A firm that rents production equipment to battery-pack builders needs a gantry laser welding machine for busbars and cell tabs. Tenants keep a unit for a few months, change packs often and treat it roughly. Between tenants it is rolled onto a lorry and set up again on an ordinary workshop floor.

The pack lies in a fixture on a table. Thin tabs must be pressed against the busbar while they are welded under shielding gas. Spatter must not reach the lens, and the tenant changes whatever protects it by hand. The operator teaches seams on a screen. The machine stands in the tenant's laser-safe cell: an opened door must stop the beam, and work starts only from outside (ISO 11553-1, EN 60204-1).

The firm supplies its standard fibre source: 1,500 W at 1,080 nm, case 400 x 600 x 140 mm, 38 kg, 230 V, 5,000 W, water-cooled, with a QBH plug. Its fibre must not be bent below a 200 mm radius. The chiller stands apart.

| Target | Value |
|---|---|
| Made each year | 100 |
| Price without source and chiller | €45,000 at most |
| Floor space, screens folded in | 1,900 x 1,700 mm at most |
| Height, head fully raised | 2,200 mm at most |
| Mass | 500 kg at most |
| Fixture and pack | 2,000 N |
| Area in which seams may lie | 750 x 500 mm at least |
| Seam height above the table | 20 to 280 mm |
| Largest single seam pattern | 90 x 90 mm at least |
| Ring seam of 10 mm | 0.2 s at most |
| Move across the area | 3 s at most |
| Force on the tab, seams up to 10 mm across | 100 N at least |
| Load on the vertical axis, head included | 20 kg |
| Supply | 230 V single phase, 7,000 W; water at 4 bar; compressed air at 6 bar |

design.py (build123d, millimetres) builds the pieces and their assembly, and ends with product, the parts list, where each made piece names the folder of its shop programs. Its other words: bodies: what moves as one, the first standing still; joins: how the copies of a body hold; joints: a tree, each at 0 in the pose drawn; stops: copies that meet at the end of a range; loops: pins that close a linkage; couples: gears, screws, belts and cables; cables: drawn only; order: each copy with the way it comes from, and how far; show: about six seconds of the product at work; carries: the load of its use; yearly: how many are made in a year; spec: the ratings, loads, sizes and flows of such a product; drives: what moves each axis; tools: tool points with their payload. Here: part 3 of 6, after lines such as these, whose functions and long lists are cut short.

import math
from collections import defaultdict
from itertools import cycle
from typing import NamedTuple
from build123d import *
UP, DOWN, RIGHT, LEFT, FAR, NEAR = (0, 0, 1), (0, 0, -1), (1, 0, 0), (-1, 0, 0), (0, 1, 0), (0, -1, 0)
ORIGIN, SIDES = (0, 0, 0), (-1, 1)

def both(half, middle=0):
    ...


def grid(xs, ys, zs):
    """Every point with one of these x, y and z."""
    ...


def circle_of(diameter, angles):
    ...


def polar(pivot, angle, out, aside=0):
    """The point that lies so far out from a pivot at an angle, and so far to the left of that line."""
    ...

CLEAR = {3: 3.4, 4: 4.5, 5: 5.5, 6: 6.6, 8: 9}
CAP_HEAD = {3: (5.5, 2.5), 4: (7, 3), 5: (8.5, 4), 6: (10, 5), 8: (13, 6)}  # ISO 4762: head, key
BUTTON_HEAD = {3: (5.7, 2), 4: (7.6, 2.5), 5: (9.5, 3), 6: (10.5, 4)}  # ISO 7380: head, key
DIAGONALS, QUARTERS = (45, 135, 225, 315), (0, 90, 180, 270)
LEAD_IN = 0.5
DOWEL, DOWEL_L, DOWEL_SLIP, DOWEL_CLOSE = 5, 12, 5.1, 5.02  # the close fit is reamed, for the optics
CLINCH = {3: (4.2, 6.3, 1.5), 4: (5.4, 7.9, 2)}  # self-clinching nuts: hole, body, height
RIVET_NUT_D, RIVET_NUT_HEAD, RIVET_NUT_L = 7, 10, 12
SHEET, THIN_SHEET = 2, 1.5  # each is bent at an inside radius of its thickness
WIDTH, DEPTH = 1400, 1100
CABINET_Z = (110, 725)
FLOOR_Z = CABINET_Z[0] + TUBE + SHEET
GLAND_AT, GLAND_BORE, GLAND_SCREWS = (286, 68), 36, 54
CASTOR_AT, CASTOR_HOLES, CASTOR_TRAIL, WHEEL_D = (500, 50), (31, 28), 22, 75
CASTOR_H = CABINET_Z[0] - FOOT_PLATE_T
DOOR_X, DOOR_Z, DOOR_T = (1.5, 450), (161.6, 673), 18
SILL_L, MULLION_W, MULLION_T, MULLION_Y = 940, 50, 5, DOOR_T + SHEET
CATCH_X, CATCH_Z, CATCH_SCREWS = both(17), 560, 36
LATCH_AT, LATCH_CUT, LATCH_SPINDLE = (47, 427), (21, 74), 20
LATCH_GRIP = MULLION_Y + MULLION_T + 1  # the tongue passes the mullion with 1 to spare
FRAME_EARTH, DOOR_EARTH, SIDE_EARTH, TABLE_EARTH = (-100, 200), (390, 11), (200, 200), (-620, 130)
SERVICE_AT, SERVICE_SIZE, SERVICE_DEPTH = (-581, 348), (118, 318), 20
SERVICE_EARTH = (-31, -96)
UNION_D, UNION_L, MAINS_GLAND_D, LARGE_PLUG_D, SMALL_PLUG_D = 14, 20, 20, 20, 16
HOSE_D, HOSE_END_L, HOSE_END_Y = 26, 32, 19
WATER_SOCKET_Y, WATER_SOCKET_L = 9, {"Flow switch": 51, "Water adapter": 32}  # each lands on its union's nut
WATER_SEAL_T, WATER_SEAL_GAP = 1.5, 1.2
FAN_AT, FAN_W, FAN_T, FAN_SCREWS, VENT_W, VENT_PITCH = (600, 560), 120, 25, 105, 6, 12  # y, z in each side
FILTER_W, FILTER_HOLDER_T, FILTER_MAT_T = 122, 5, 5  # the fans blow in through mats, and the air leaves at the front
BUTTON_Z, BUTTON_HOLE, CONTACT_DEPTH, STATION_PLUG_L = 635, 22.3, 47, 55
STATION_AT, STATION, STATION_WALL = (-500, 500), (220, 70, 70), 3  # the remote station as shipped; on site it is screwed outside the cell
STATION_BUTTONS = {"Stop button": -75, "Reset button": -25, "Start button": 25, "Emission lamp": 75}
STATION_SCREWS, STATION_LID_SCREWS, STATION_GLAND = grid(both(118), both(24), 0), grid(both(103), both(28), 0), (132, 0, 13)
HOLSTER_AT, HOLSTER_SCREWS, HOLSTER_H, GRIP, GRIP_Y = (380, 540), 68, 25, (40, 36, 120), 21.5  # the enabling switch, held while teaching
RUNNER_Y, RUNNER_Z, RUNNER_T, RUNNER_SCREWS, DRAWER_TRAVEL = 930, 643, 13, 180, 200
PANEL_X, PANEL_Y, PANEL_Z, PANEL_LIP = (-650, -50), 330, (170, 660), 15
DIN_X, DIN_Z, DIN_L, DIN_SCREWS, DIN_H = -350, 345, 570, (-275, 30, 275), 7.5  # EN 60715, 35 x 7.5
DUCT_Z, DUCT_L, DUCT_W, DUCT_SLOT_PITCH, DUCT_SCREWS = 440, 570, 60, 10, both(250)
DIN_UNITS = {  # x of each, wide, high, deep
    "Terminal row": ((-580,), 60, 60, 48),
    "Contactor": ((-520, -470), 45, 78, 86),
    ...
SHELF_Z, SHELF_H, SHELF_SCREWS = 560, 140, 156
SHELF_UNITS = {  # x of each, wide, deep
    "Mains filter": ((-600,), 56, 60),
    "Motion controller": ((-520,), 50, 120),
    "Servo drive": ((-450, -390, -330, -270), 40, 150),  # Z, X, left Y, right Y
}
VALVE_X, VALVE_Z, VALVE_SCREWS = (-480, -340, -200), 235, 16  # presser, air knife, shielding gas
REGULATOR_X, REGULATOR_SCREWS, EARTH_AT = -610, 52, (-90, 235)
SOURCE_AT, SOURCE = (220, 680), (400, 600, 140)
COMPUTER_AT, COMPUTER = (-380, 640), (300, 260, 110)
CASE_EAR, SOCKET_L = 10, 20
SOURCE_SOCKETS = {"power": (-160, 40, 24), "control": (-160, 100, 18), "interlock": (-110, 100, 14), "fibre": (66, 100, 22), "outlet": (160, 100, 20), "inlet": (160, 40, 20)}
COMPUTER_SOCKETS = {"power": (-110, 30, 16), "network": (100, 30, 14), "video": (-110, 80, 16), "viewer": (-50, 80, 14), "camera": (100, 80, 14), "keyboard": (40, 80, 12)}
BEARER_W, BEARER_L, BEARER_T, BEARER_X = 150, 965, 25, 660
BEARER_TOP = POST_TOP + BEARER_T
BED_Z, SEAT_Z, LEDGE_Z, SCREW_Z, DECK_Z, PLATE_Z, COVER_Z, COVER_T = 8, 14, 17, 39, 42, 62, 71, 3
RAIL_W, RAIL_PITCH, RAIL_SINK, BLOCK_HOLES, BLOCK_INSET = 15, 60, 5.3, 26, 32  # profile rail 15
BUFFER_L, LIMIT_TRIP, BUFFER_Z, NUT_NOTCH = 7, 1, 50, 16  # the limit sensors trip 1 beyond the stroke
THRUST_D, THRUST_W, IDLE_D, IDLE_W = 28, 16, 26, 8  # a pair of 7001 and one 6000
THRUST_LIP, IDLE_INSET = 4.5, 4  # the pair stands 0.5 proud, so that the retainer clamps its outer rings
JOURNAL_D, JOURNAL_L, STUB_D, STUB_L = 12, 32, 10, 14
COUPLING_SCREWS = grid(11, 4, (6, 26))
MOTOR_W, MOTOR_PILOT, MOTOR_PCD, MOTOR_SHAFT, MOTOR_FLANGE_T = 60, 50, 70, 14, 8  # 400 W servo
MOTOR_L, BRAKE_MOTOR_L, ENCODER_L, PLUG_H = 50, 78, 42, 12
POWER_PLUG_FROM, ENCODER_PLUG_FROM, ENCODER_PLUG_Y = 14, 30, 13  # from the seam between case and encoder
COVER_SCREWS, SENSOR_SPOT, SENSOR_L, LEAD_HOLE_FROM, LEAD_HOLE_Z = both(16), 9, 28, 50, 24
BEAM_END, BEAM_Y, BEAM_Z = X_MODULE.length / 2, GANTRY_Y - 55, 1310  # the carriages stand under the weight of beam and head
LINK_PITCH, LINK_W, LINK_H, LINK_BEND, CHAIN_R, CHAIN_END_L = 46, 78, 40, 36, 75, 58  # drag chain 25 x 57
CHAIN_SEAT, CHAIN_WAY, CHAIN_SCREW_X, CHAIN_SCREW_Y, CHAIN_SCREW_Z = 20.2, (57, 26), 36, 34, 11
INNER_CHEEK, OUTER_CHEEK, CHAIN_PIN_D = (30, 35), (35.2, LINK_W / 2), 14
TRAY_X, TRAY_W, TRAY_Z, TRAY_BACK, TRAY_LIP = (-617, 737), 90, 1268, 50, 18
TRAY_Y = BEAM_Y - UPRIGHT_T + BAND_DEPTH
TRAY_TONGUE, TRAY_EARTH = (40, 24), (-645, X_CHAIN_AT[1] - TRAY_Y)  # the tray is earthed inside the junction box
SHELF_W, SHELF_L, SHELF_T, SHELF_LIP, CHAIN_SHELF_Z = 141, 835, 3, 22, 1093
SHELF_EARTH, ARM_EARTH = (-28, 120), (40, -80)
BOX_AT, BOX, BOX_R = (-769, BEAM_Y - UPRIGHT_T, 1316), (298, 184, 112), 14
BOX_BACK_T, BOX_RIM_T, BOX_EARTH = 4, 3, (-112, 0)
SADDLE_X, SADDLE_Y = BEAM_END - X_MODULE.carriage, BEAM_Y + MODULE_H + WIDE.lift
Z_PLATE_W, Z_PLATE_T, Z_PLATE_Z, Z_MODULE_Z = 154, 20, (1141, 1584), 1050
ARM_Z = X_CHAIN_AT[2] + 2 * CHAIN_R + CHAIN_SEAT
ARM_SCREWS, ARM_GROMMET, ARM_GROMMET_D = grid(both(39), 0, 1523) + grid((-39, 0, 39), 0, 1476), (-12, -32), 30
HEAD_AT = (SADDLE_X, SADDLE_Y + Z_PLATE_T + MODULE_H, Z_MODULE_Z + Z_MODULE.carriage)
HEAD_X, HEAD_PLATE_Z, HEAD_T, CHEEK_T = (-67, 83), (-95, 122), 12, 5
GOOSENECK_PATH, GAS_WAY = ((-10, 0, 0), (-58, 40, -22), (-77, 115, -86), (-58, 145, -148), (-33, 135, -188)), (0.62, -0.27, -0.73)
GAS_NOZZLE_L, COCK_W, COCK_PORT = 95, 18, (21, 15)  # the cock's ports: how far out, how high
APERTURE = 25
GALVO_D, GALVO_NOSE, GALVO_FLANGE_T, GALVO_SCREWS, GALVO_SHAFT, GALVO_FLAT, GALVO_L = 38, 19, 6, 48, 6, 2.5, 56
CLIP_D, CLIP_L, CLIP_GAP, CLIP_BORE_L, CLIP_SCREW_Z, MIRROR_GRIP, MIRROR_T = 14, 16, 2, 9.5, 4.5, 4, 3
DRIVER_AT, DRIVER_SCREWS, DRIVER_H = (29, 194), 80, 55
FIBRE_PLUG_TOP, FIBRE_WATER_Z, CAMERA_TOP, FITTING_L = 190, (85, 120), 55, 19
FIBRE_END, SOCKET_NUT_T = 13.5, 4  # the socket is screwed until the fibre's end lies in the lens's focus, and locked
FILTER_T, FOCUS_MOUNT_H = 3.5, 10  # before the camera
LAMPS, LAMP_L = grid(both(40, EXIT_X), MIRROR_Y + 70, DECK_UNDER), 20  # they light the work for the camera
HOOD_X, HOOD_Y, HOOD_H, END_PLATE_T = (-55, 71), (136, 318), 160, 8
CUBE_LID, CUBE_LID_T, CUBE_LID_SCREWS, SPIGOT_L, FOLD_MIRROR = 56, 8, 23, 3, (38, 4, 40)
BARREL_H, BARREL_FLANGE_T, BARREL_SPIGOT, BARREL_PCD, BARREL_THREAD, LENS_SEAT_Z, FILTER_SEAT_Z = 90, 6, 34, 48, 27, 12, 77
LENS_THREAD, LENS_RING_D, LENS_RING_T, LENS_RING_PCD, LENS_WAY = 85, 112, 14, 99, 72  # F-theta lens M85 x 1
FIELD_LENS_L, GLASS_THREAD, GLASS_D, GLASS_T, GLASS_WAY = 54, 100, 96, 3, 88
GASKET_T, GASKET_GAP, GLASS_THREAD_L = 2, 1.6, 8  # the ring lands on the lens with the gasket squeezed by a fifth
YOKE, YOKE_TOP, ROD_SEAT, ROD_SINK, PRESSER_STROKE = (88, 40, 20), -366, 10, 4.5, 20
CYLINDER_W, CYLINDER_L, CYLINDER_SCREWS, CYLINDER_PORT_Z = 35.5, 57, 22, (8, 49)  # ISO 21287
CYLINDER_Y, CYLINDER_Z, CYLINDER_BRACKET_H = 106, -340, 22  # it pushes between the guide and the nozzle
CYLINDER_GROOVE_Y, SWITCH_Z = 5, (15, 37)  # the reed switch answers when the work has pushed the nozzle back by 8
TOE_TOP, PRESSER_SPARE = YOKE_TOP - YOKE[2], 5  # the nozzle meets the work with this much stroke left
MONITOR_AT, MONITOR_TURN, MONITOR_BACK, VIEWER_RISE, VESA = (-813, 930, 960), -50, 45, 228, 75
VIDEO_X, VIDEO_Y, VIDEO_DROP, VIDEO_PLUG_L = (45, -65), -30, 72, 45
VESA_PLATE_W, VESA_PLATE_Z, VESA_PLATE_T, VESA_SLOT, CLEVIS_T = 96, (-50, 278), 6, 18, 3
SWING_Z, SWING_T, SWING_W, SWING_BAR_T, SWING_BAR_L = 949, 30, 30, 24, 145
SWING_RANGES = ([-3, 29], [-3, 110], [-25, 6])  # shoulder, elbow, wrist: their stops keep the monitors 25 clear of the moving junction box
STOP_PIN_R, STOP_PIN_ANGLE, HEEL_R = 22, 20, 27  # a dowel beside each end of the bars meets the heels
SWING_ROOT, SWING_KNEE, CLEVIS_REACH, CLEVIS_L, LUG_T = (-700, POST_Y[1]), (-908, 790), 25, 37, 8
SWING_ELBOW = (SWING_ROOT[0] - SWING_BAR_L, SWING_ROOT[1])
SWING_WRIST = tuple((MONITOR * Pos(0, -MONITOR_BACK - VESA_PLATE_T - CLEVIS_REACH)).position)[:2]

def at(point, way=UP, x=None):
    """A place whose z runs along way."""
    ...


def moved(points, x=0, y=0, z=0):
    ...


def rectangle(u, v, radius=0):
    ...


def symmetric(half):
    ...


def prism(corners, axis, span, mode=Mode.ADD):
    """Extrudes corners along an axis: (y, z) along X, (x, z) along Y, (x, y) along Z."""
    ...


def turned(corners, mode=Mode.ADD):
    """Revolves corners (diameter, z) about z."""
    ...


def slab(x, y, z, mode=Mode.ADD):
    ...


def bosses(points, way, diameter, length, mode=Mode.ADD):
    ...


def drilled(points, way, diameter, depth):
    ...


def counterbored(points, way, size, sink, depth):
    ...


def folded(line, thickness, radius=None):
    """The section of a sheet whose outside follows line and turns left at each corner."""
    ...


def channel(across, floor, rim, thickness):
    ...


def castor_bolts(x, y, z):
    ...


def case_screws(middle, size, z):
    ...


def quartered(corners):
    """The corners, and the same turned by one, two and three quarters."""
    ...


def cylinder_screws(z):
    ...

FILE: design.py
def make_swing_link():
    half, round_end = SWING_W / 2, SWING_W / 2 - 1
    knee, wrist = (Vector(p) - Vector(SWING_ELBOW) for p in (SWING_KNEE, SWING_WRIST))
    first, second = knee.normalized() * half, (wrist - knee).normalized() * half
    a, b = Vector(UP).cross(first), Vector(UP).cross(second)
    mitre = (a + b) / (1 + a.normalized().dot(b.normalized()))
    left, right = ([(p.X, p.Y, round_end) for p in edge] for edge in ((a, knee + mitre), (wrist - b - 1.5 * second, knee - mitre, -a - first)))
    pin, (plate, far_plate) = STOP_PIN_ANGLE - SWING_RANGES[1][1], [90 + MONITOR_TURN + end for end in SWING_RANGES[2]]
    heel = [(*polar(ORIGIN, pin, out, aside), r) for out, aside, r in ((half, -DOWEL / 2, 4.5), (HEEL_R, -DOWEL / 2, 1.5), (HEEL_R, -12, 4))]
    finger = [(*polar(wrist, plate, out, aside), r) for out, aside, r in ((half, half / 2, round_end), (half, -half - 2, 4.5), (CLEVIS_REACH, -half - 2, 1.5), (CLEVIS_REACH, -26, 3))]  # it meets the monitor plate
    thumb = [(*polar(wrist, far_plate, out, aside), r) for out, aside, r in ((CLEVIS_REACH, 26, 3), (CLEVIS_REACH, half + 2, 1.5), (half, half + 2, 4.5))]  # it meets the plate at the wrist's other end
    with BuildPart() as link:
        prism([*left, *thumb, *finger, *right, *heel], "Z", (0, SWING_T))
        drilled([ORIGIN, tuple(wrist)], UP, CLEAR[8], SWING_T)
    return link.part


def vesa_screws(y, z):
    return grid(both(VESA / 2), y, both(VESA / 2, z))


def make_monitor_plate():
    with BuildPart() as plate:
        prism(rectangle(both(VESA_PLATE_W / 2), VESA_PLATE_Z, 6), "Y", (-VESA_PLATE_T, 0))
        drilled(vesa_screws(0, VIEWER_RISE), NEAR, CLEAR[4], VESA_PLATE_T)  # VESA 75
        with BuildSketch(Plane.XZ):
            with PolarLocations(VESA / math.sqrt(2) - VESA_SLOT / 2, 4, start_angle=45):
                SlotCenterToCenter(VESA_SLOT, CLEAR[4])
        extrude(amount=VESA_PLATE_T, mode=Mode.SUBTRACT)
    return plate.part


def make_monitor_clevis():
    half, tip = SWING_T / 2 + CLEVIS_T, -CLEVIS_L
    with BuildPart() as clevis:
        prism(folded([(tip, -half), (0, -half), (0, half), (tip, half)], CLEVIS_T), "X", both(SWING_W / 2))
        drilled([(0, -CLEVIS_REACH, -half)], UP, CLEAR[8], 2 * half)
    return clevis.part


# ---------------------------------------------------------------- Bought parts: fasteners


def hexagon(flats):
    return circle_of(flats / math.cos(math.pi / 6), range(0, 360, 60))


def shank(size, length):
    return [(size, 0), (size, 0.1 * size - length), (0.8 * size, -length), (0, -length)]


def make_ring(bore, outside, span):
    with BuildPart() as part:
        turned(rectangle((bore, outside), span))
    return part.part


def make_cap_screw(size, length, washer=0):
    head, key = CAP_HEAD[size]
    top = size + washer
    under = [(head, washer), (2 * size, washer), (2 * size, 0)] if washer else [(head, 0)]
    with BuildPart() as screw:
        turned([(0, top), (0.9 * head, top), (head, top - 0.1 * size), *under, *shank(size, length - washer)])
        prism(hexagon(key), "Z", (top - 0.55 * size, top), Mode.SUBTRACT)
    return screw.part


def make_button_screw(size, length):
    (head, key), top = BUTTON_HEAD[size], 0.55 * size
    with BuildPart() as screw:
        turned([(0, top), (0.46 * head, top), (0.8 * head, 0.65 * top), (head, 0.15 * top), (head, 0), *shank(size, length)])
        prism(hexagon(key), "Z", (0.4 * top, top), Mode.SUBTRACT)
    return screw.part


def make_countersunk_screw(size, length):
    with BuildPart() as screw:
        turned([(0, 0), (2.24 * size, 0), (size, -0.62 * size), *shank(size, length)[1:]])
        prism(hexagon(BUTTON_HEAD[size][1]), "Z", (-0.44 * size, 0), Mode.SUBTRACT)
    return screw.part


def make_hexagon_bolt():
    with BuildPart() as bolt:
        turned([(0, 0), *shank(8, 12)])
        prism(hexagon(13), "Z", (0, 5.3))
    return bolt.part


def make_set_screw(size, length):
    with BuildPart() as screw:
        turned([(0, 0), *shank(size, length)])
        prism(hexagon(size / 2), "Z", (-0.375 * length, 0), Mode.SUBTRACT)
    return screw.part


def make_pivot_screw():
    with BuildPart() as screw:
        turned([(0, 14.5), (10, 14.5), (10, 10), (6, 10), (6, 0), *shank(5, 9.5)])  # ISO 7379
        prism(hexagon(3), "Z", (12, 14.5), Mode.SUBTRACT)
    return screw.part


def make_nut(size, flats, height):
    with BuildPart() as nut:
        prism(hexagon(flats), "Z", (0, height))
        drilled([ORIGIN], UP, size, height)
    return nut.part


def make_stop_nut():
    with BuildPart() as nut:
        prism(hexagon(13), "Z", (0, 6.8))
        bosses([ORIGIN], UP, 11.5, 9.2)
        drilled([ORIGIN], UP, 8, 9.2)
    return nut.part


def make_clinch_nut(size):
    hole, body, height = CLINCH[size]
    with BuildPart() as nut:
        turned([(size, -0.9), (hole, -0.9), (hole, 0), (body, 0), (body, height), (size, height)])
    return nut.part


def make_rivet_nut():
    with BuildPart() as nut:
        turned([(5, 0), (RIVET_NUT_HEAD, 0), (RIVET_NUT_D, (RIVET_NUT_D - RIVET_NUT_HEAD) / 2), (RIVET_NUT_D, -RIVET_NUT_L), (5, -RIVET_NUT_L)])
        drilled([ORIGIN], DOWN, 5.6, RIVET_NUT_L / 2)
    return nut.part


def make_dowel():
    with BuildPart() as pin:
        bosses([ORIGIN], UP, DOWEL, DOWEL_L)
        chamfer(pin.edges().filter_by(GeomType.CIRCLE), LEAD_IN)
    return pin.part


def make_earth_lug(size):
    eye = size + 0.4
    with BuildPart() as lug:
        prism(rectangle(both(size), (-size, 2 * size + 2), size / 2), "Z", (0, 1))
        bosses([(0, 2 * size, eye / 2)], FAR, eye, 2 * size + 1)
        drilled([ORIGIN], UP, eye, 1)
    return lug.part


def make_hose_clip():
    with BuildPart() as clip:
        turned(rectangle((HOSE_D - 0.6, HOSE_D + 1), (0, 9)))
        slab(both(8), (HOSE_D / 2, HOSE_D / 2 + 8), (0, 9))
        prism([(HOSE_D / 2 + 4 + y, 4.5 + z) for y, z in hexagon(7)], "X", (8, 14))
    return clip.part


def make_slot_nut():
    with BuildPart() as nut:
        prism(symmetric([(5, -7.5), (7.5, -5), (7.5, 0), (4.85, 0), (4.85, 1.8)]), "X", (-14, 8))
        bosses([(-9, 0, -7.5)], DOWN, 3, 1.5)  # sprung ball
        drilled([(0, 0, 1.8)], DOWN, 8, 9.3)
    return nut.part


# ---------------------------------------------------------------- Bought parts: cabinet


def make_foot_stem():
    with BuildPart() as stem:
        bosses([(0, 0, 30)], UP, 16, 105)
        prism(hexagon(22), "Z", (36, 50))
    return stem.part


def make_foot_base():
    with BuildPart() as base:
        turned([(0, 9), (98, 9), (98, 18), (30, 35), (16, 35), (16, 30), (0, 30)])
    return base.part


def make_foot_pad():
    with BuildPart() as pad:
        turned([(0, 0), (97, 0, 3), (97, 9), (0, 9)])
    return pad.part


def make_castor_plate():
    with BuildPart() as plate:
        prism(rectangle(both(CASTOR_HOLES[0] + 9), both(CASTOR_HOLES[1] + 9), 6), "Z", (-4, 0))
        turned([(0, -4), (54, -4), (58, -8), (58, -11), (12, -11), (12, -20), (0, -20)])
        drilled(castor_bolts(*ORIGIN), DOWN, CLEAR[8], 4)
    return plate.part


def make_castor_fork():
    axle = WHEEL_D / 2 - CASTOR_H
    with BuildPart() as fork:
        turned([(12.1, -11), (62, -11, 3), (62, -22), (12.1, -22)])
        for span in ((-20, -17), (17, 20)):
            prism([(-23, -21), (30, -21), (22, axle + 5, 20), (-CASTOR_TRAIL + 20, axle - 21, 20), (-CASTOR_TRAIL - 34, axle - 21, 18), (-23, -32, 10)], "Y", span)
        bosses([(-CASTOR_TRAIL, -20, axle)], FAR, 10, 40)
        bosses(grid(-CASTOR_TRAIL, (-24, 20), axle), FAR, 16, 4)
    return fork.part


def make_castor_wheel():
    side = [(10.1, 16.8), (22, 16.8), (24, 11), (56, 11), (60, 15), (WHEEL_D, 15, 4)]
    with BuildPart() as wheel:
        turned([*side, *[(c[0], -c[1], *c[2:]) for c in reversed(side)]])
    return wheel.part


def make_latch_body():
    with BuildPart() as body:
        prism(rectangle(both(13), both(41.5), 2), "Z", (0, 3))
        slab(both(LATCH_CUT[0] / 2 - 0.2), both(LATCH_CUT[1] / 2 - 0.2), (-LATCH_GRIP, 0))
        prism([(-7.5, -27, 7), (7.5, -27, 7), (7.5, -12), (-7.5, -12)], "Z", (3, 6))  # release button
        slab(both(0.5), both(2.5, -19), (3, 6), Mode.SUBTRACT)  # its keyway
        drilled([(0, LATCH_SPINDLE, 3)], DOWN, 8.1, 30)
    return body.part


def make_latch_clamp():
    with BuildPart() as clamp:
        slab(both(14), both(41), (-6, -SHEET))
        slab(both(LATCH_CUT[0] / 2 - 0.2), both(LATCH_CUT[1] / 2 - 0.2), (-6, 0), Mode.SUBTRACT)
    return clamp.part


def make_latch_handle():
    behind = -LATCH_GRIP
    with BuildPart() as handle:
        prism([(-7.5, -31), (7.5, -31), (7.5, 8, 7), (-7.5, 8, 7)], "Z", (3, 6))
        bosses([(0, 0, 3)], DOWN, 8, 3 - behind)
        slab(both(2.5), both(2.5), (behind - 3, behind))
    return handle.part


def make_latch_tongue():
    with BuildPart() as tongue:
        prism(rectangle((-36, 8), both(8), 4), "Z", (-3, 0))
        slab(both(2.5), both(2.5), (-3, 0), Mode.SUBTRACT)
    return tongue.part


def make_door_catch():
    with BuildPart() as catch:
        slab(both(7), (-3, 0), both(CATCH_SCREWS / 2 + 5))
        slab(both(7), (SHEET - MULLION_Y, 0), both(12))
        drilled(grid(0, 0, both(CATCH_SCREWS / 2)), NEAR, CLEAR[4], 3)
    return catch.part


def union(nose, inner_bore):
    with BuildPart() as body:
        turned([(0, UNION_L), *nose, (nose[-1][0], 0), (UNION_D, 0), (UNION_D, -UNION_L), (0, -UNION_L)])
        prism(hexagon(17), "Z", (0, 6))
        drilled([ORIGIN], UP, 8.2, UNION_L)
        drilled([ORIGIN], DOWN, inner_bore, UNION_L)
    return body.part


def make_gas_union():
    release_collar = [(16, UNION_L), (17, 19.5), (17, 18.5), (11, 18.5), (11, 17), (16, 17)]
    return union(release_collar, 6.2)


def make_water_union():
    return union([(10, UNION_L), (12, 19)], 8.2)


def make_hole_plug(hole, panel=THIN_SHEET):
    with BuildPart() as plug:
        turned([(0, 1.5), (hole + 2, 1.5), (hole + 4, 0.6), (hole + 4, 0), (hole, 0), (hole, -panel), (hole + 0.8, -panel - 0.4), (hole - 1, -8.7), (hole - 2.4, -8.7), (hole - 2.4, 0), (0, 0)])
        for turn in (0, 60, 120):
            with Locations(Pos(0, 0, -5) * Rot(0, 0, turn)):
                Box(hole + 2, 2, 10, mode=Mode.SUBTRACT)
    return plug.part


def make_mains_gland():
    with BuildPart() as gland:
        turned([(0, 27), (23, 27, 4), (23, 0), (MAINS_GLAND_D, 0), (MAINS_GLAND_D, -9), (0, -9)])
        for span in ((0, 6), (10, 20)):
            prism(hexagon(24), "Z", span)
        drilled([(0, 0, 27)], DOWN, 13.2, 36)
    return gland.part


def make_din_rail(length, screws):
    with BuildPart() as rail:
        prism(symmetric([(13.5, 0), (13.5, DIN_H - 1), (17.5, DIN_H - 1), (17.5, DIN_H), (12.5, DIN_H), (12.5, 1)]), "X", both(length / 2))
        drilled(grid(screws, 0, 0), UP, CLEAR[4], 1)
    return rail.part

def din_case(wide, high, deep, levers=()):
    """A case whose foot hooks behind both lips of the rail, with a row of terminal screws on each shoulder."""
    poles = max(int(wide // 12), 2)
    with BuildPart() as case:
        prism(symmetric([(high / 2, 3), (high / 2, deep - 16), (22.5, deep - 16), (22.5, deep, 1)]), "X", both(wide / 2))
        prism(symmetric([(16.9, 0), (16.9, DIN_H - 1), (17.5, DIN_H - 1), (17.5, DIN_H)]), "X", both(wide / 2), Mode.SUBTRACT)
        drilled(grid([wide * ((k + 0.5) / poles - 0.5) for k in range(poles)], both(high / 4 + 11.5), deep - 16), DOWN, 5.2, 4)
        for x in levers:
            slab(both(6, x), (-18, -4), (deep, deep + 7))
    return case.part


def make_din_unit(name):
    return din_case(*DIN_UNITS[name][1:], levers=both(9) if "breaker" in name else ())


def make_main_breaker():
    face = 68
    case = din_case(72, 82, face)
    with BuildPart() as breaker:
        add(case)
        for x in (-18, 0):  # seams between the two poles and the leakage unit
            slab(both(0.25, x), both(22.5), (face - 0.5, face), Mode.SUBTRACT)
        drilled(grid((-25, -7), 9, face), DOWN, 2.5, 1)  # contact indicators
        bosses([(7, 13, face)], UP, 5, 2)  # reset button
        prism(rectangle((2, 11), (-21, -15), 1.5), "Z", (face, face + 2))  # test button
    return breaker.part


def make_breaker_lever():
    with BuildPart() as lever:
        prism([(-34, -21), (-2, -21), (-2, -3), (-14, -3), (-14, -13), (-22, -13), (-22, -3), (-34, -3)], "Z", (68, 75))
    return lever.part


def make_shelf_unit(name):
    _, wide, deep = SHELF_UNITS[name]
    with BuildPart() as case:
        slab(both(wide / 2), both(SHELF_H / 2), (0, deep))
        slab(both(10), both(SHELF_SCREWS / 2 + 6), (0, 3))
        drilled(grid(0, both(SHELF_SCREWS / 2), 0), UP, CLEAR[4], 3)
        for y in (-40, 0, 40):  # plugs
            slab(both(8), both(13, y), (deep, deep + 10))
    return case.part


def make_wire_duct():
    with BuildPart() as duct:
        prism(channel(both(DUCT_W / 2), 0, DUCT_W, 2), "X", both(DUCT_L / 2))
        with Locations((0, 0, 35)), GridLocations(DUCT_SLOT_PITCH, 1, DUCT_L // DUCT_SLOT_PITCH - 2, 1):
            Box(7.2, DUCT_W, 50, mode=Mode.SUBTRACT)
        drilled(grid(DUCT_SCREWS, 0, 0), UP, CLEAR[4], 2)
    return duct.part


def make_valve(ports):
    """Inlets below and outlets above; a second lower port passes the supply on."""
    with BuildPart() as valve:
        slab(both(30), both(13.5), (0, 18))
        slab((30, 70), both(11), (0, 26))
        for way in (FAR, NEAR):
            bosses(grid(ports, 13.5 * way[1], 9), way, 12, 12)
            drilled(grid(ports, 13.5 * way[1], 9), way, 6.2, 12)
        drilled(grid(both(VALVE_SCREWS / 2), 0, 0), UP, CLEAR[3], 18)
    return valve.part


def make_water_socket(name, body):
    """It screws over a union, and presses a flat seal on the union's end."""
    length, floor = WATER_SOCKET_L[name], UNION_L + WATER_SEAL_GAP - WATER_SOCKET_Y
    with BuildPart() as socket:
        turned([(UNION_D, 0), (body, 0), (body, length - 12), (15, length - 12), (15, length), (8.2, length), (8.2, floor), (UNION_D, floor)])
    return socket.part


def make_regulator():
    with BuildPart() as regulator:
        slab(both(20), both(20), (0, 40))
        slab(both(10), both(REGULATOR_SCREWS / 2 + 6), (0, 3))
        bosses([(0, 0, 40)], UP, 30, 35)
        drilled([(-20, 0, 20)], RIGHT, 6.2, 40)
        drilled(grid(0, both(REGULATOR_SCREWS / 2), 0), UP, CLEAR[4], 3)
    return regulator.part


def floor_case(size, sockets):
    """A sheet case with two ears; sockets (x, z, diameter) stand on its near end. Its inside is undrawn."""
    wide, long, high = size
    with BuildPart() as case:
        prism(rectangle(both(wide / 2), (0, high), 4), "Y", both(long / 2))
        slab(both(wide / 2 + 2 * CASE_EAR), both(long / 2 - CASE_EAR), (0, 3))
        slab(both(wide / 2 - 3), both(long / 2 - 3), (high / 5, high - 3), Mode.SUBTRACT)
        with Locations((0, long / 2, high / 2)), GridLocations(2 * VENT_PITCH, 1, wide // 30, 1):
            Box(VENT_W, 8, high / 2, mode=Mode.SUBTRACT)
        drilled(case_screws(ORIGIN, size, 0), UP, CLEAR[4], 3)
        for x, z, diameter in sockets:
            bosses([(x, -long / 2, z)], NEAR, diameter, SOCKET_L)
    return case.part


def make_laser_source():
    return floor_case(SOURCE, SOURCE_SOCKETS.values())


def make_computer():
    return floor_case(COMPUTER, COMPUTER_SOCKETS.values())


def make_fan_frame():
    with BuildPart() as frame:
        prism(rectangle(both(FAN_W / 2), both(FAN_W / 2), 6), "Z", (0, FAN_T))
        drilled([ORIGIN], UP, 115, FAN_T)
        bosses([ORIGIN], UP, 42, 4)
        slab(both(58), both(3), (0, 3))
        slab(both(3), both(58), (0, 3))
        bosses([ORIGIN], UP, 8, 18)
        drilled(grid(both(FAN_SCREWS / 2), both(FAN_SCREWS / 2), 0), UP, 4, FAN_T)
    return frame.part


def make_fan_guard():
    with BuildPart() as guard:
        with BuildSketch():
            RectangleRounded(FAN_W, FAN_W, 6)
            for radius in range(57, 18, -7):
                Circle(radius, mode=Mode.SUBTRACT)
                Circle(radius - 5.5)
            for turn in DIAGONALS[:2]:
                Rectangle(FAN_W, 3, rotation=turn)
        extrude(amount=THIN_SHEET)
        drilled(grid(both(FAN_SCREWS / 2), both(FAN_SCREWS / 2), 0), UP, CLEAR[4], THIN_SHEET)
    return guard.part


def make_filter_holder():
    screws = grid(both(FAN_SCREWS / 2), both(FAN_SCREWS / 2), FILTER_HOLDER_T)
    with BuildPart() as holder:
        prism(rectangle(both(FILTER_W / 2), both(FILTER_W / 2), 4), "Z", (0, FILTER_HOLDER_T))
        prism(rectangle(both(55), both(55), 30), "Z", (0, FILTER_HOLDER_T), Mode.SUBTRACT)
        drilled(screws, DOWN, 9, FILTER_HOLDER_T - SHEET)
        drilled(screws, DOWN, CLEAR[4], FILTER_HOLDER_T)
    return holder.part


def make_filter_mat():
    with BuildPart() as mat:
        prism(rectangle(both(FILTER_W / 2), both(FILTER_W / 2), 4), "Z", (0, FILTER_MAT_T))
    return mat.part


def make_filter_cover():
    inside = FILTER_HOLDER_T + FILTER_MAT_T
    with BuildPart() as cover:
        prism(rectangle(both(FILTER_W / 2 + 2), both(FILTER_W / 2 + 2), 6), "Z", (0, inside + 2))
        prism(rectangle(both(FILTER_W / 2), both(FILTER_W / 2), 4), "Z", (0, inside), Mode.SUBTRACT)
        with Locations((0, 0, inside)), GridLocations(56, VENT_PITCH, 2, 9):
            Box(53, 9, 4, mode=Mode.SUBTRACT)
    return cover.part


def make_fan_rotor():
    with BuildPart() as rotor:
        bosses([(0, 0, 4)], UP, 42, 19)
        with PolarLocations(37, 7), Locations(Pos(0, 0, 14) * Rot(35, 0, 0)):
            Box(37, 22, 1.5)
        drilled([ORIGIN], UP, 8.1, 18)
    return rotor.part


def make_operator(head):
    """The front part of a 22 mm control: a mushroom, a key, a socket, or a flush button or lens."""
    with BuildPart() as operator:
        turned([(0, 11), (27, 11), (29.5, 9), (29.5, 0), (22, 0), (22, -14), (0, -14)])
        if head == "mushroom":
            turned([(0, 11), (20, 11), (20, 20), (40, 20), (40, 39, 8), (0, 39)])
        elif head == "key":
            prism(rectangle(both(10), (10, 34), 4), "X", both(1.2))
        elif head == "socket":
            drilled([(0, 0, 11)], DOWN, 12, 10)
        else:
            bosses([ORIGIN], UP, 22, 13)
    return operator.part


def make_contact_block():
    with BuildPart() as block:
        slab(both(15), both(19), (-CONTACT_DEPTH, -SHEET))
        drilled([ORIGIN], DOWN, 22, 14)
    return block.part


def make_station_box():
    long, wide, deep = STATION
    with BuildPart() as case:
        prism(rectangle(both(long / 2), both(wide / 2), 6), "Z", (0, deep))
        prism(rectangle(both(long / 2 - STATION_WALL), both(wide / 2 - STATION_WALL), 3), "Z", (STATION_WALL, deep), Mode.SUBTRACT)
        prism(rectangle(both(long / 2 + 15), both(wide / 2 - STATION_WALL), 4), "Z", (0, STATION_WALL))  # ears
        drilled(STATION_SCREWS, UP, CLEAR[4], STATION_WALL)
        bosses(STATION_LID_SCREWS, UP, 10, deep)
        drilled(moved(STATION_LID_SCREWS, z=deep), DOWN, 4, 12)
        bosses([STATION_GLAND], LEFT, 18, STATION_GLAND[0] - long / 2)
        drilled([STATION_GLAND], LEFT, 8.2, STATION_GLAND[0] - long / 2 + STATION_WALL)
    return case.part


def make_station_lid():
    with BuildPart() as lid:
        prism(rectangle(both(STATION[0] / 2), both(STATION[1] / 2), 6), "Z", (-SHEET, 0))
        drilled(grid(STATION_BUTTONS.values(), 0, 0), DOWN, BUTTON_HOLE, SHEET)
        drilled(STATION_LID_SCREWS, DOWN, CLEAR[4], SHEET)
    return lid.part


def make_station_plug():
    with BuildPart() as plug:
        turned([(0, 1), (12, 1), (12, 11), (20, 11), (20, 22), (17, 22), (17, STATION_PLUG_L - 10), (12, STATION_PLUG_L), (0, STATION_PLUG_L)])
    return plug.part


def make_switch_holster():
    """A pocket between two ears, slotted for the lead."""
    wall, half, out = STATION_WALL, GRIP[0] / 2 + 0.5, GRIP_Y + GRIP[1] / 2 + 0.5
    with BuildPart() as holster:
        slab(both(HOLSTER_SCREWS / 2 + 8), (0, wall), (0, HOLSTER_H))
        slab(both(half + wall), (0, out + wall), (0, HOLSTER_H))
        slab(both(half), (wall, out), (wall, HOLSTER_H), Mode.SUBTRACT)
        slab(both(5), (GRIP_Y - 6, out + wall), (0, HOLSTER_H), Mode.SUBTRACT)
        drilled(grid(both(HOLSTER_SCREWS / 2), 0, HOLSTER_H / 2), FAR, CLEAR[4], wall)
    return holster.part


def make_enabling_switch():
    with BuildPart() as switch:
        prism(rectangle(both(GRIP[0] / 2), both(GRIP[1] / 2), 8), "Z", (0, GRIP[2]))
        prism(rectangle(both(8), (GRIP[1] / 2 - 4, GRIP[1] / 2 + 5), 2), "Z", (45, 95))  # trigger
    return switch.part


def make_runner_channel():
    with BuildPart() as rail:
        prism(symmetric([(17.5, 0), (17.5, 11), (9, 11), (9, 10), (12.1, 10), (12.1, 4.5)]), "X", both(150))
        drilled(grid(both(RUNNER_SCREWS / 2), 0, 0), UP, 4, 4.5)
    return rail.part


def make_runner_slide():
    with BuildPart() as rail:
        prism(symmetric([(12, 4.6), (12, 9.9), (8.5, 9.9), (8.5, RUNNER_T)]), "X", both(150))
        drilled(grid(both(RUNNER_SCREWS / 2), 0, RUNNER_T), DOWN, 4, 7)
    return rail.part


def make_keyboard():
    with BuildPart() as keyboard:
        prism(rectangle(both(180), both(65), 5), "Z", (0, 14))
        with Locations((0, 0, 16)), GridLocations(19, 19, 18, 6):
            Box(16, 16, 4)
    return keyboard.part


def make_plate_grommet(hole, lip, plate):
    with BuildPart() as grommet:
        turned([(hole - 4, 2), (hole + lip, 2), (hole + lip, 0), (hole, 0), (hole, -plate), (hole + 1.2, -plate), (hole - 1, -plate - 3), (hole - 4, -plate - 3)])
    return grommet.part


def make_sheet_grommet():
    hole = ARM_GROMMET_D
    with BuildPart() as grommet:
        turned([(hole - 6, SHEET + 2), (hole + 6, SHEET + 2), (hole + 6, SHEET), (hole, SHEET), (hole, 0), (hole + 6, 0), (hole + 6, -2), (hole - 6, -2)])
    return grommet.part


def make_sleeve_gland():
    with BuildPart() as gland:
        prism(rectangle(both(34), both(22), 12), "Z", (0, 8))
        turned([(0, 0), (42, 0), (40, 26), (0, 26)])
        drilled([ORIGIN], UP, GLAND_BORE - 1, 26)
        drilled(grid(both(GLAND_SCREWS / 2), 0, 0), UP, CLEAR[5], 8)
    return gland.part


# ---------------------------------------------------------------- Bought parts: axes


def rail_section(play):
    half = RAIL_W / 2 + play
    return symmetric([(half, -play), (half, 6.8), (half - 2, 8.7), (half - 2, 10.2), (half, 12), (half, 14.2 + play), (half - 0.8, RAIL_W + play)])


def make_rail(module):
    with BuildPart() as rail:
        prism(rail_section(0), "X", (module.start + 1, module.thrust - 1))
        counterbored(grid(module.rail_holes, 0, RAIL_W), DOWN, 4, RAIL_SINK, RAIL_W)
    return rail.part


def make_rail_block():
    top = DECK_Z - SEAT_Z
    with BuildPart() as block:
        slab(both(19.7), both(17), (4.3, top))
        slab(both(30.7), both(16.5), (4.3, top - 1.2))  # end caps with wipers
        prism(rail_section(0.05), "X", both(31), Mode.SUBTRACT)
        drilled(grid(both(BLOCK_HOLES / 2), both(BLOCK_HOLES / 2), top), DOWN, 4, 5)
    return block.part


def make_ball_screw(module):
    """The fixed bearing's shoulder lies on z = 0 and the thread below it."""
    d, end = module.size.screw, -module.span - THRUST_LIP - IDLE_INSET
    drive = [(0, JOURNAL_L + STUB_L), (STUB_D - 1, JOURNAL_L + STUB_L), (STUB_D, JOURNAL_L + STUB_L - LEAD_IN), (STUB_D, JOURNAL_L), (JOURNAL_D, JOURNAL_L), (JOURNAL_D, 0)]
    thread = [(14.5, 0), (d, 7.25 - d / 2), (d, end + d / 2 - 7.25), (14.5, end)]
    idle = [(STUB_D, end), (STUB_D, end - IDLE_W), (9.6, end - IDLE_W), (9.6, end - IDLE_W - 1.1), (STUB_D, end - IDLE_W - 1.1), (STUB_D, end - 10.5), (STUB_D - 1, end - 11), (0, end - 11)]
    with BuildPart() as screw:
        turned(drive + thread + idle)
    return screw.part


def make_ball_nut(size):
    body, flange, flats, _, bolt = size.nut
    with BuildPart() as nut:
        turned([(size.screw + 0.1, 10), (flange, 10), (flange, 0), (body - 0.02, 0), (body - 0.02, -46), (body - 2, -47), (size.screw + 0.1, -47)])
        slab(both(flange), both(flats / 2), both(50), Mode.INTERSECT)
        drilled(moved(size.nut_screws), UP, CLEAR[bolt], 10)
    return nut.part


def make_outer_ring(inner, outside, width):
    """The outer ring with its seals, which lie back from the faces."""
    with BuildPart() as race:
        side = [(inner + 0.1, 0.3), (outside - 4, 0.3), (outside - 4, 0), (outside - 0.6, 0), (outside, 0.3)]
        turned([*side, *[(d, width - z) for d, z in reversed(side)]])
    return race.part


def make_circlip():
    with BuildPart() as clip:
        with BuildSketch():
            with Locations((0, 0.4)):
                Circle(6.2)
            with Locations((-2.7, -5.4), (2.7, -5.4)):
                RectangleRounded(3, 5, 1)
            Circle(4.8, mode=Mode.SUBTRACT)
            with Locations((0, -6)):
                Rectangle(2.4, 8, mode=Mode.SUBTRACT)
            with Locations((-2.7, -6.3), (2.7, -6.3)):
                Circle(0.75, mode=Mode.SUBTRACT)
        extrude(amount=1)
    return clip.part


def make_coupling():
    with BuildPart() as coupling:
        turned([(STUB_D, 0), (32, 0), (32, 12), (26, 12), (26, 20), (32, 20), (32, 32), (MOTOR_SHAFT, 32), (MOTOR_SHAFT, 15), (STUB_D, 15)])
        for *_, z in COUPLING_SCREWS:  # each hub is slit and drawn shut by a screw
            slab((0, 16), both(0.6), both(6, z), Mode.SUBTRACT)
        drilled(COUPLING_SCREWS, FAR, 6, 12)
        drilled(COUPLING_SCREWS, NEAR, CLEAR[3], 4)
        drilled(COUPLING_SCREWS, NEAR, 3, 20)
    return coupling.part


def motor_section():
    half, flat = MOTOR_W / 2, 20
    return [c for quarter in quartered([(half, flat, 1), (flat, flat, 4), (flat, half, 1)]) for c in quarter]


def plug_tongue(play=0):
    """A tongue with one corner cut off as its key."""
    half = 5 + play
    return [(-half, -half), (half, -half), (half, 2), (2, half), (-half, half)]


def motor_socket(y, z):
    prism([(y + u, z + v) for u, v in plug_tongue()], "X", (MOTOR_W / 2 - 4, MOTOR_W / 2), Mode.SUBTRACT)


def make_motor_case(length):
    with BuildPart() as case:
        prism(motor_section(), "Z", (-length, 0))
        prism(rectangle(both(MOTOR_W / 2), both(MOTOR_W / 2), 3), "Z", (-MOTOR_FLANGE_T, 0))
        turned([(0, 0), (MOTOR_PILOT - 0.02, 0), (MOTOR_PILOT - 0.02, 2.5), (MOTOR_PILOT - 1, 3), (0, 3)])
        drilled(moved(circle_of(MOTOR_PCD, DIAGONALS)), DOWN, CLEAR[5], MOTOR_FLANGE_T)
        drilled([(0, 0, 3)], DOWN, MOTOR_SHAFT + 0.1, 15)
        drilled([(0, 0, -12)], DOWN, 31, length)
        motor_socket(0, POWER_PLUG_FROM - length)
    return case.part


def make_motor_rotor(length):
    with BuildPart() as rotor:
        turned([(0, 30), (MOTOR_SHAFT - 1, 30), (MOTOR_SHAFT, 29.5), (MOTOR_SHAFT, -12), (30, -12), (30, -length), (8, -length), (8, -length - 20), (0, -length - 20)])
    return rotor.part


def make_motor_encoder():
    with BuildPart() as cover:
        prism(motor_section(), "Z", (-ENCODER_L, 0))
        drilled([ORIGIN], DOWN, 8.1, 21)
        motor_socket(ENCODER_PLUG_Y, -ENCODER_PLUG_FROM)
    return cover.part


def make_motor_plug(wide):
    with BuildPart() as plug:
        prism(rectangle(both(wide / 2), both(9), 2), "X", (0, PLUG_H))
        prism(plug_tongue(), "X", (-4, 0))
    return plug.part


def make_buffer():
    with BuildPart() as buffer:
        turned([(0, BUFFER_L), (8, BUFFER_L), (10, BUFFER_L - 1), (10, 0), *shank(4, 6)])
    return buffer.part


def make_sensor():
    """It senses upward, at the end away from its lead."""
    with BuildPart() as sensor:
        prism(rectangle(both(SENSOR_L / 2), both(6), 1), "Z", (0, 7.5))
        counterbored([(0, 0, 7.5)], DOWN, 3, 3.5, 7.5)
    return sensor.part


def make_tie_mount():
    with BuildPart() as mount:
        slab(both(6), (-6, 16), (0, 3))
        slab(both(4), (5, 16), (0, 12))
        drilled([(-4, 10.5, 7)], RIGHT, 5.2, 8)
        drilled([ORIGIN], UP, CLEAR[4], 3)
    return mount.part


def chain_cheeks(pivot, layer, reach, neighbour=None):
    """A pair of side plates, round about their pivot; the far end is hollow round the neighbouring pivot."""
    half, way = LINK_H / 2, math.copysign(1, reach)
    with BuildPart() as cheeks:
        for span in (layer, (-layer[1], -layer[0])):
            prism([(pivot, -half), (pivot + reach, -half), (pivot + reach - (8 * way if neighbour is not None else 0), half), (pivot, half)], "Y", span)
            bosses([(pivot, span[0], 0)], FAR, LINK_H, span[1] - span[0])
        if neighbour is not None:
            drilled([(neighbour, -LINK_W / 2, 0)], FAR, LINK_H + 1, LINK_W)
        drilled([(pivot, -LINK_W / 2, 0)], FAR, CHAIN_PIN_D + 0.1, LINK_W)
    return cheeks.part


def make_chain_link():
    outer, inner = chain_cheeks(0, OUTER_CHEEK, LINK_PITCH - 7, LINK_PITCH), chain_cheeks(LINK_PITCH, INNER_CHEEK, 7 - LINK_PITCH, 0)
    with BuildPart() as link:
        add([outer, inner])
        for side in SIDES:
            slab(both(2, LINK_PITCH / 2), (side * INNER_CHEEK[0], side * OUTER_CHEEK[1]), both(LINK_H / 2))
            lid = (side * (LINK_H / 2 - 3), side * LINK_H / 2)
            slab(both(2, LINK_PITCH / 2), both(INNER_CHEEK[0]), lid)
            slab(both(18.5 - 3.5 * side, LINK_PITCH / 2), both(INNER_CHEEK[0] - 0.3), lid)
    return link.part


def make_chain_end(way):
    """The fixed end lies behind its pivot (way -1) and the moving end ahead of it (way 1)."""
    cheeks, body = chain_cheeks(0, OUTER_CHEEK if way > 0 else INNER_CHEEK, way * 24), (way * 22, way * CHAIN_END_L)
    with BuildPart() as end:
        add(cheeks)
        slab(body, both(LINK_W / 2), both(CHAIN_SEAT))
        slab(body, both(CHAIN_WAY[0] / 2), both(CHAIN_WAY[1] / 2), Mode.SUBTRACT)
        drilled(grid(way * CHAIN_SCREW_X, both(CHAIN_SCREW_Y), -CHAIN_SEAT), UP, 4, 8)
        drilled(grid(way * CHAIN_END_L, both(CHAIN_SCREW_Y), both(CHAIN_SCREW_Z)), (-way, 0, 0), 4, 8)
        for side in SIDES:  # each flank has a pocket with two cored holes
            slab((way * 26, way * (CHAIN_END_L - 3)), both(1.5, side * LINK_W / 2), both(CHAIN_SEAT - 3), Mode.SUBTRACT)
            drilled(grid((way * 35, way * 50), side * LINK_W / 2, -13), (0, -side, 0), 5.5, 2.5)
    return end.part


def make_line_connector(wide, long, clamp_screws=()):
    with BuildPart() as connector:
        prism(rectangle(both(wide / 2), both(long / 2), 4), "Y", both(6))
        drilled([(0, 0, -long / 2)], UP, 7.2, long)
        for x in clamp_screws:
            bosses([(x, -6, 7 - long / 2)], NEAR, 4, 1.2)
    return connector.part


# ---------------------------------------------------------------- Bought parts: head and monitors


def make_galvo_stator():
    """The flange seats on z = 0; the shaft points up."""
    with BuildPart() as stator:
        turned([(GALVO_SHAFT + 0.1, GALVO_NOSE), (GALVO_D - 1, GALVO_NOSE), (GALVO_D - 0.02, GALVO_NOSE - LEAD_IN), (GALVO_D - 0.02, -GALVO_L), (0, -GALVO_L), (0, -40), (GALVO_SHAFT + 0.1, -40)])
        prism(rectangle(both(GALVO_SCREWS / 2 + 6), both(20), 10), "Z", (-GALVO_FLANGE_T, 0))
        drilled([ORIGIN], DOWN, GALVO_SHAFT + 0.1, GALVO_FLANGE_T)
        drilled(grid(both(GALVO_SCREWS / 2), 0, 0), DOWN, CLEAR[4], GALVO_FLANGE_T)
    return stator.part


def make_galvo_rotor():
    tip = GALVO_NOSE + CLIP_GAP + CLIP_BORE_L
    with BuildPart() as rotor:
        turned([(0, -40), (GALVO_SHAFT - 0.01, -40), (GALVO_SHAFT - 0.01, tip - LEAD_IN), (GALVO_SHAFT - 1, tip), (0, tip)])
        slab(both(3), (GALVO_FLAT, 3), (GALVO_NOSE + CLIP_GAP, tip), Mode.SUBTRACT)
    return rotor.part


def make_scan_mirror(wide, long):
    with BuildPart() as mirror_glass:
        prism(symmetric([(CLIP_D / 2, 0), (CLIP_D / 2, MIRROR_GRIP), (wide / 2, MIRROR_GRIP + 6), (wide / 2, long - 5), (wide / 2 - 5, long)]), "Y", both(MIRROR_T / 2))
    return mirror_glass.part


def make_fold_mirror():
    with BuildPart() as mirror_glass:
        Box(*FOLD_MIRROR, align=(Align.CENTER, Align.CENTER, Align.MAX))
    return mirror_glass.part


def make_small_lens():
    with BuildPart() as lens:
        with BuildSketch(Plane.XZ):
            with BuildLine():
                Polyline((0, -6.5), (0, 0), (APERTURE / 2, 0), (APERTURE / 2, -5), (11, -5))
                RadiusArc((11, -5), (0, -6.5), 42)
            make_face()
        revolve(axis=Axis.Z)
    return lens.part


def make_fibre_socket():
    with BuildPart() as socket:
        turned([(16, -12), (BARREL_THREAD, -12), (BARREL_THREAD, 2), (36, 2), (36, 30), (42, 32), (42, 52), (36, 54), (36, 60), (16, 60)])
    return socket.part


def make_fibre_plug():
    with BuildPart() as plug:
        turned([(0, FIBRE_END), (16, FIBRE_END), (16, 60), (24, 60), (24, 140), (16, 150), (12, FIBRE_PLUG_TOP), (0, FIBRE_PLUG_TOP)])
        bosses(grid(0, 0, FIBRE_WATER_Z), RIGHT, 12, FITTING_L)  # water ports
    return plug.part


def make_focus_mount():
    with BuildPart() as mount:
        turned([(20, -5), (BARREL_THREAD, -5), (BARREL_THREAD, 0), (36, 0), (36, 2), (42, 2), (42, 8), (36, 8), (36, FOCUS_MOUNT_H), (BARREL_THREAD, FOCUS_MOUNT_H), (BARREL_THREAD, 1), (20, 1)])
    return mount.part


def make_spot_lamp():
    with BuildPart() as lamp:
        turned([(0, LAMP_L - 2), (11, LAMP_L - 2), (11, LAMP_L), (14, LAMP_L), (14, 0), *shank(8, 10)])
    return lamp.part


def make_camera():
    with BuildPart() as camera:
        turned([(20, -8), (BARREL_THREAD, -8), (BARREL_THREAD, 0), (34, 0), (34, 10), (0, 10), (0, 8), (20, 8)])
        prism(rectangle(both(20), both(20), 3), "Z", (10, CAMERA_TOP))
    return camera.part


def make_field_lens():
    low = -FIELD_LENS_L
    with BuildPart() as lens:
        turned([(0, 4), (70, 4), (70, 10), (LENS_THREAD, 10), (LENS_THREAD, 0), (90, 0), (90, -8), (106, -26), (106, low + GLASS_THREAD_L), (GLASS_THREAD, low + GLASS_THREAD_L), (GLASS_THREAD, low), (GLASS_WAY, low), (GLASS_WAY, low + 6), (0, low + 2)])
    return lens.part


def make_galvo_driver():
    with BuildPart() as driver:
        slab(both(18), both(DRIVER_SCREWS / 2 + 6), (0, 3))
        for x in both(10):  # a board on its heat bridge for each motor
            slab(both(4, x), both(32), (3, DRIVER_H))
        drilled(grid(0, both(DRIVER_SCREWS / 2), 0), UP, CLEAR[3], 3)
    return driver.part


def make_fitting(thread, body, bore):
    with BuildPart() as fitting:
        turned([(bore, FITTING_L), (body - 2, FITTING_L), (body - 2, FITTING_L - 2), (body, FITTING_L - 2), (body, 0), (thread, 0), (thread, -5), (thread / 2, -5), (thread / 2, 2), (bore, 2)])
        prism(hexagon(body + 0.2), "Z", (9, 15))
        drilled([(0, 0, 2)], UP, bore, FITTING_L)
    return fitting.part


def make_scanner_connector():
    with BuildPart() as connector:
        turned([(0, 40), (12, 40), (17, 32), (17, 16), (20, 16), (20, 4), (17, 4), (17, 0), (16, 0), (16, -END_PLATE_T), (0, -END_PLATE_T)])
        prism(hexagon(19), "Z", (0, 3))
    return connector.part


def make_port_plug():
    with BuildPart() as plug:
        turned([(0, 3), (13, 3), (13, 0), *shank(10, 5)])
        prism(hexagon(5), "Z", (-1, 3), Mode.SUBTRACT)
    return plug.part


def make_dust_plug():
    with BuildPart() as plug:
        turned([(0, 2), (APERTURE + 4, 2), (APERTURE + 4, 0), (APERTURE + 0.5, 0), (APERTURE + 0.5, -5), (APERTURE - 1, -6), (APERTURE - 5, -6), (APERTURE - 5, 0), (0, 0)])
    return plug.part


def make_cylinder_body():
    with BuildPart() as body:
        prism(rectangle(both(CYLINDER_W / 2), both(CYLINDER_W / 2), 4), "Z", (0, CYLINDER_L))
        drilled([ORIGIN], UP, 10.1, CYLINDER_L - 12)
        drilled(cylinder_screws(0), UP, 5, 10)
        for y in both(CYLINDER_GROOVE_Y):  # sensor grooves
            slab((-CYLINDER_W / 2, 3 - CYLINDER_W / 2), both(1.5, y), (0, CYLINDER_L), Mode.SUBTRACT)
        bosses(grid(CYLINDER_W / 2, 0, CYLINDER_PORT_Z), RIGHT, 10, 6)
        drilled(grid(CYLINDER_W / 2, 0, CYLINDER_PORT_Z), RIGHT, 6.2, 6)
    return body.part


def make_presser_switch():
    with BuildPart() as switch:
        slab((-2 - CYLINDER_W / 2, 3 - CYLINDER_W / 2), both(1.5, CYLINDER_GROOVE_Y), SWITCH_Z)
    return switch.part


def make_cylinder_rod():
    end = TOE_TOP - CYLINDER_Z
    with BuildPart() as rod:
        turned(rectangle((0, 10), (end, CYLINDER_L - 12 - PRESSER_STROKE)))
        drilled([(0, 0, end)], UP, 6, 12)
    return rod.part


def make_gooseneck():
    with BuildPart() as neck:
        with BuildLine() as path:
            Spline(*GOOSENECK_PATH, tangents=(LEFT, GAS_WAY))
        with BuildSketch(Plane(origin=GOOSENECK_PATH[0], z_dir=LEFT)):
            Circle(4.5)
        sweep(path=path.line)
        bosses([ORIGIN], LEFT, 14, 1 - GOOSENECK_PATH[0][0])
        bosses([ORIGIN], RIGHT, 10, 12)
    return neck.part


def make_gas_nozzle():
    with BuildPart() as nozzle:
        prism(symmetric([(7, 0), (7, 20), (2.5, GAS_NOZZLE_L)]), "X", both(13))
        slab(both(11), both(0.8), (10, GAS_NOZZLE_L), Mode.SUBTRACT)
    return nozzle.part


def make_gas_cock():
    out, high = COCK_PORT
    with BuildPart() as cock:
        prism(rectangle(both(COCK_W / 2), both(COCK_W / 2), 2), "Z", (0, high + 9))
        prism(rectangle((-4, 18), both(3), 2), "Z", (high + 9, high + 15))
        drilled([ORIGIN], UP, 10, 9)
        for way in (LEFT, NEAR):
            bosses([(0, 0, high)], way, 12, out)
        for way, bore in ((LEFT, 6.2), (NEAR, 6.2), (DOWN, 4)):
            drilled([(0, 0, high)], way, bore, out)
    return cock.part


def make_flow_valve():
    with BuildPart() as valve:
        slab(both(8), both(20), (-CHEEK_T - 16, -CHEEK_T))
        bosses([(0, 0, -CHEEK_T)], UP, 10, CHEEK_T + 6)
        drilled([(0, 20, -CHEEK_T - 8)], NEAR, 6.2, 40)
    return valve.part


def make_flow_knob():
    with BuildPart() as knob:
        turned([(10, 0), (18, 0), (18, 11, 4), (0, 11), (0, 6), (10, 6)])
    return knob.part


def monitor(wide, high, hump):
    """The screen faces +y."""
    with BuildPart() as screen:
        prism(rectangle(both(wide / 2), both(high / 2), 5), "Y", (-18, 0))
        slab(both(wide / 2 - 10), (-2, 0), both(high / 2 - 10), Mode.SUBTRACT)
        prism(rectangle(both(hump[0] / 2), both(hump[1] / 2), 12), "Y", (-MONITOR_BACK, -18))
        chamfer(screen.edges().group_by(Axis.Y)[0], 4)
        drilled(vesa_screws(-MONITOR_BACK, 0), FAR, 4, 8)
        drilled([(x, VIDEO_Y, -hump[1] / 2) for x in VIDEO_X if abs(x) < hump[0] / 2 - 15], UP, 8, 8)
    return screen.part


def make_monitor():
    return monitor(430, 250, (260, 2 * VIDEO_DROP))


def make_camera_monitor():
    return monitor(190, 150, (130, 110))


def make_video_plug(wide):
    with BuildPart() as plug:
        prism(symmetric([(wide / 2, 0), (wide / 2, 12 - VIDEO_PLUG_L, 3), (4, -VIDEO_PLUG_L)]), "Y", both(6))
        bosses([ORIGIN], UP, 8, 8)
    return plug.part


# ---------------------------------------------------------------- Assembly: where each copy sits, on which body, and in what order

PLACES, BODIES = defaultdict(list), defaultdict(list)
ORDER, JOINS, JOINTS, STOPS, LOOPS, COUPLES, DRIVES, CABLES = [], [], [], [], [], [], [], []
HERE = Location()
# Every screw on the axes and the head is set with thread locker


def numbers(vector):
    return [round(v, 3) for v in vector]


def join(kind, copies, others):
    """Joins each of the copies to each of the others."""
    JOINS.extend([a, b, kind] for a in copies for b in others)


def join_pairs(kind, copies, others):
    JOINS.extend([a, b, kind] for a, b in zip(copies, others))


class Bench(NamedTuple):
    """Where pieces are being fitted: their body, the unit's own coordinates, and its list of steps."""

    body: str
    frame: Location
    steps: list

    def on(self, body):
        return self._replace(body=body)

    def within(self, place):
        return self._replace(frame=self.frame * place)

    def aside(self):
        return self._replace(steps=[])

    def point(self, point):
        return (self.frame * Pos(point)).position

    def way(self, way):
        return numbers(self.point(way) - self.point(ORIGIN))

    def lay(self, name, places=HERE):
        before = len(PLACES[name])
        PLACES[name] += [self.frame * place for place in ([places] if isinstance(places, Location) else places)]
        copies = [f"{name}-{n + 1}" for n in range(before, len(PLACES[name]))]
        BODIES[self.body] += copies
        return copies

    def step(self, copies, way=None, travel=60, *then):
        """The copies come from way; then are further moves, on the way out."""
        moves = {"path": [self.way(Vector(way) * travel), *map(self.way, then)]} if then else {"from": self.way(way), "travel": round(travel)} if way else {}
        self.steps.append({"put": list(copies), **moves})
        return copies

    def put(self, name, places=HERE, *move):
        return self.step(self.lay(name, places), *move)

    def stick(self, name, points, way, *move):
        """Screws, nuts, pins and fittings, which stand on points and come along their axis."""
        return self.put(name, [at(p, way) for p in points], way, *move)

    def fit(self, name, unit, *move):
        self.steps.append({"group": name, "steps": unit.steps})
        self.step([f"@{name}"], *move)

    def joint(self, name, kind, moves, point, axis, **more):
        JOINTS.append({"name": name, "type": kind, "on": self.body, "moves": moves, "at": numbers(self.point(point)), "axis": self.way(axis), **more})
        return self.on(moves)


FRAME = Bench("frame", HERE, ORDER)
BEAM, SADDLE, HEAD = FRAME.on("beam"), FRAME.on("saddle"), FRAME.on("head").within(Pos(HEAD_AT))
PANEL = FRAME.within(at((0, PANEL_Y, 0), NEAR))
SERVICE = FRAME.within(at((SERVICE_AT[0], SERVICE_DEPTH, SERVICE_AT[1]), NEAR))
JUNCTION = BEAM.within(at(BOX_AT, NEAR))
CHAIN_SHELF, TRAY = FRAME.within(Pos(-BEARER_X - BEARER_W / 2, 0, CHAIN_SHELF_Z)), BEAM.within(Pos(0, TRAY_Y, TRAY_Z))
REMOTE = FRAME.within(at((STATION_AT[0], DEPTH, STATION_AT[1]), FAR))
HOLSTER = FRAME.within(Pos(HOLSTER_AT[0], DEPTH, HOLSTER_AT[1]))
Y_AXES = {side: FRAME.within(at((side * BEARER_X, 0, BEARER_TOP), UP, FAR)) for side in SIDES}
X_AXIS = BEAM.within(at((BEAM_END, BEAM_Y, BEAM_Z), FAR, LEFT))
Z_AXIS = SADDLE.within(at((SADDLE_X, SADDLE_Y + Z_PLATE_T, Z_MODULE_Z), FAR, UP))
SIDE_NAME = {-1: "left", 1: "right"}
PLATE_BOND, FRAME_BOND = PANEL.within(Pos(EARTH_AT)), FRAME.within(at((*FRAME_EARTH, FLOOR_Z), UP, FAR))
TABLE_BOND, BOX_BOND = FRAME.within(at((*TABLE_EARTH, CABINET_Z[1]), DOWN, LEFT)), JUNCTION.within(at((*BOX_EARTH, BOX_BACK_T), UP, LEFT))
DOOR_BONDS = {side: FRAME.on(f"{name} door").within(at((side * DOOR_EARTH[0], DOOR_EARTH[1], DOOR_Z[0] + SHEET), UP, (0, -side, 0))) for side, name in SIDE_NAME.items()}
SIDE_BONDS = {side: FRAME.within(at((side * (WIDTH / 2 - SHEET), *SIDE_EARTH), (-side, 0, 0), (0, -side, 0))) for side in SIDES}
SERVICE_BOND, SHELF_BOND = SERVICE.within(at((*SERVICE_EARTH, 0), DOWN, LEFT)), CHAIN_SHELF.within(at((*SHELF_EARTH, SHELF_T), UP, LEFT))

TRAY_BOND, ARM_BOND = TRAY.within(at((*TRAY_EARTH, SHEET), UP, FAR)), SADDLE.within(Pos(SADDLE_X, SADDLE_Y) * at((*ARM_EARTH, ARM_Z), DOWN, NEAR))


def clinch(bench, sheet, size, points, way):
    join("press", bench.stick(f"Clinch nut M{size}", points, way, 20), sheet)


def set_rivet_nuts(tube, points, way):
    join("crimp", FRAME.stick("Rivet nut", points, way), [tube])  # upset behind the wall


def press_stud(bond, group, sheet, size, thickness=SHEET):
    join("press", bond._replace(steps=group.steps).put(f"Earth stud M{size}", Pos(0, 0, -thickness), DOWN), sheet)


def fit_lug(bond, group, size, fastener=None):
    """Lugs lie on masked, bare metal."""
    bond = bond._replace(steps=group.steps)
    bond.put(f"Earth lug M{size}", HERE, UP, 130)
    bond.put(fastener or f"Nut M{size}", Pos(0, 0, 1), UP, 130)
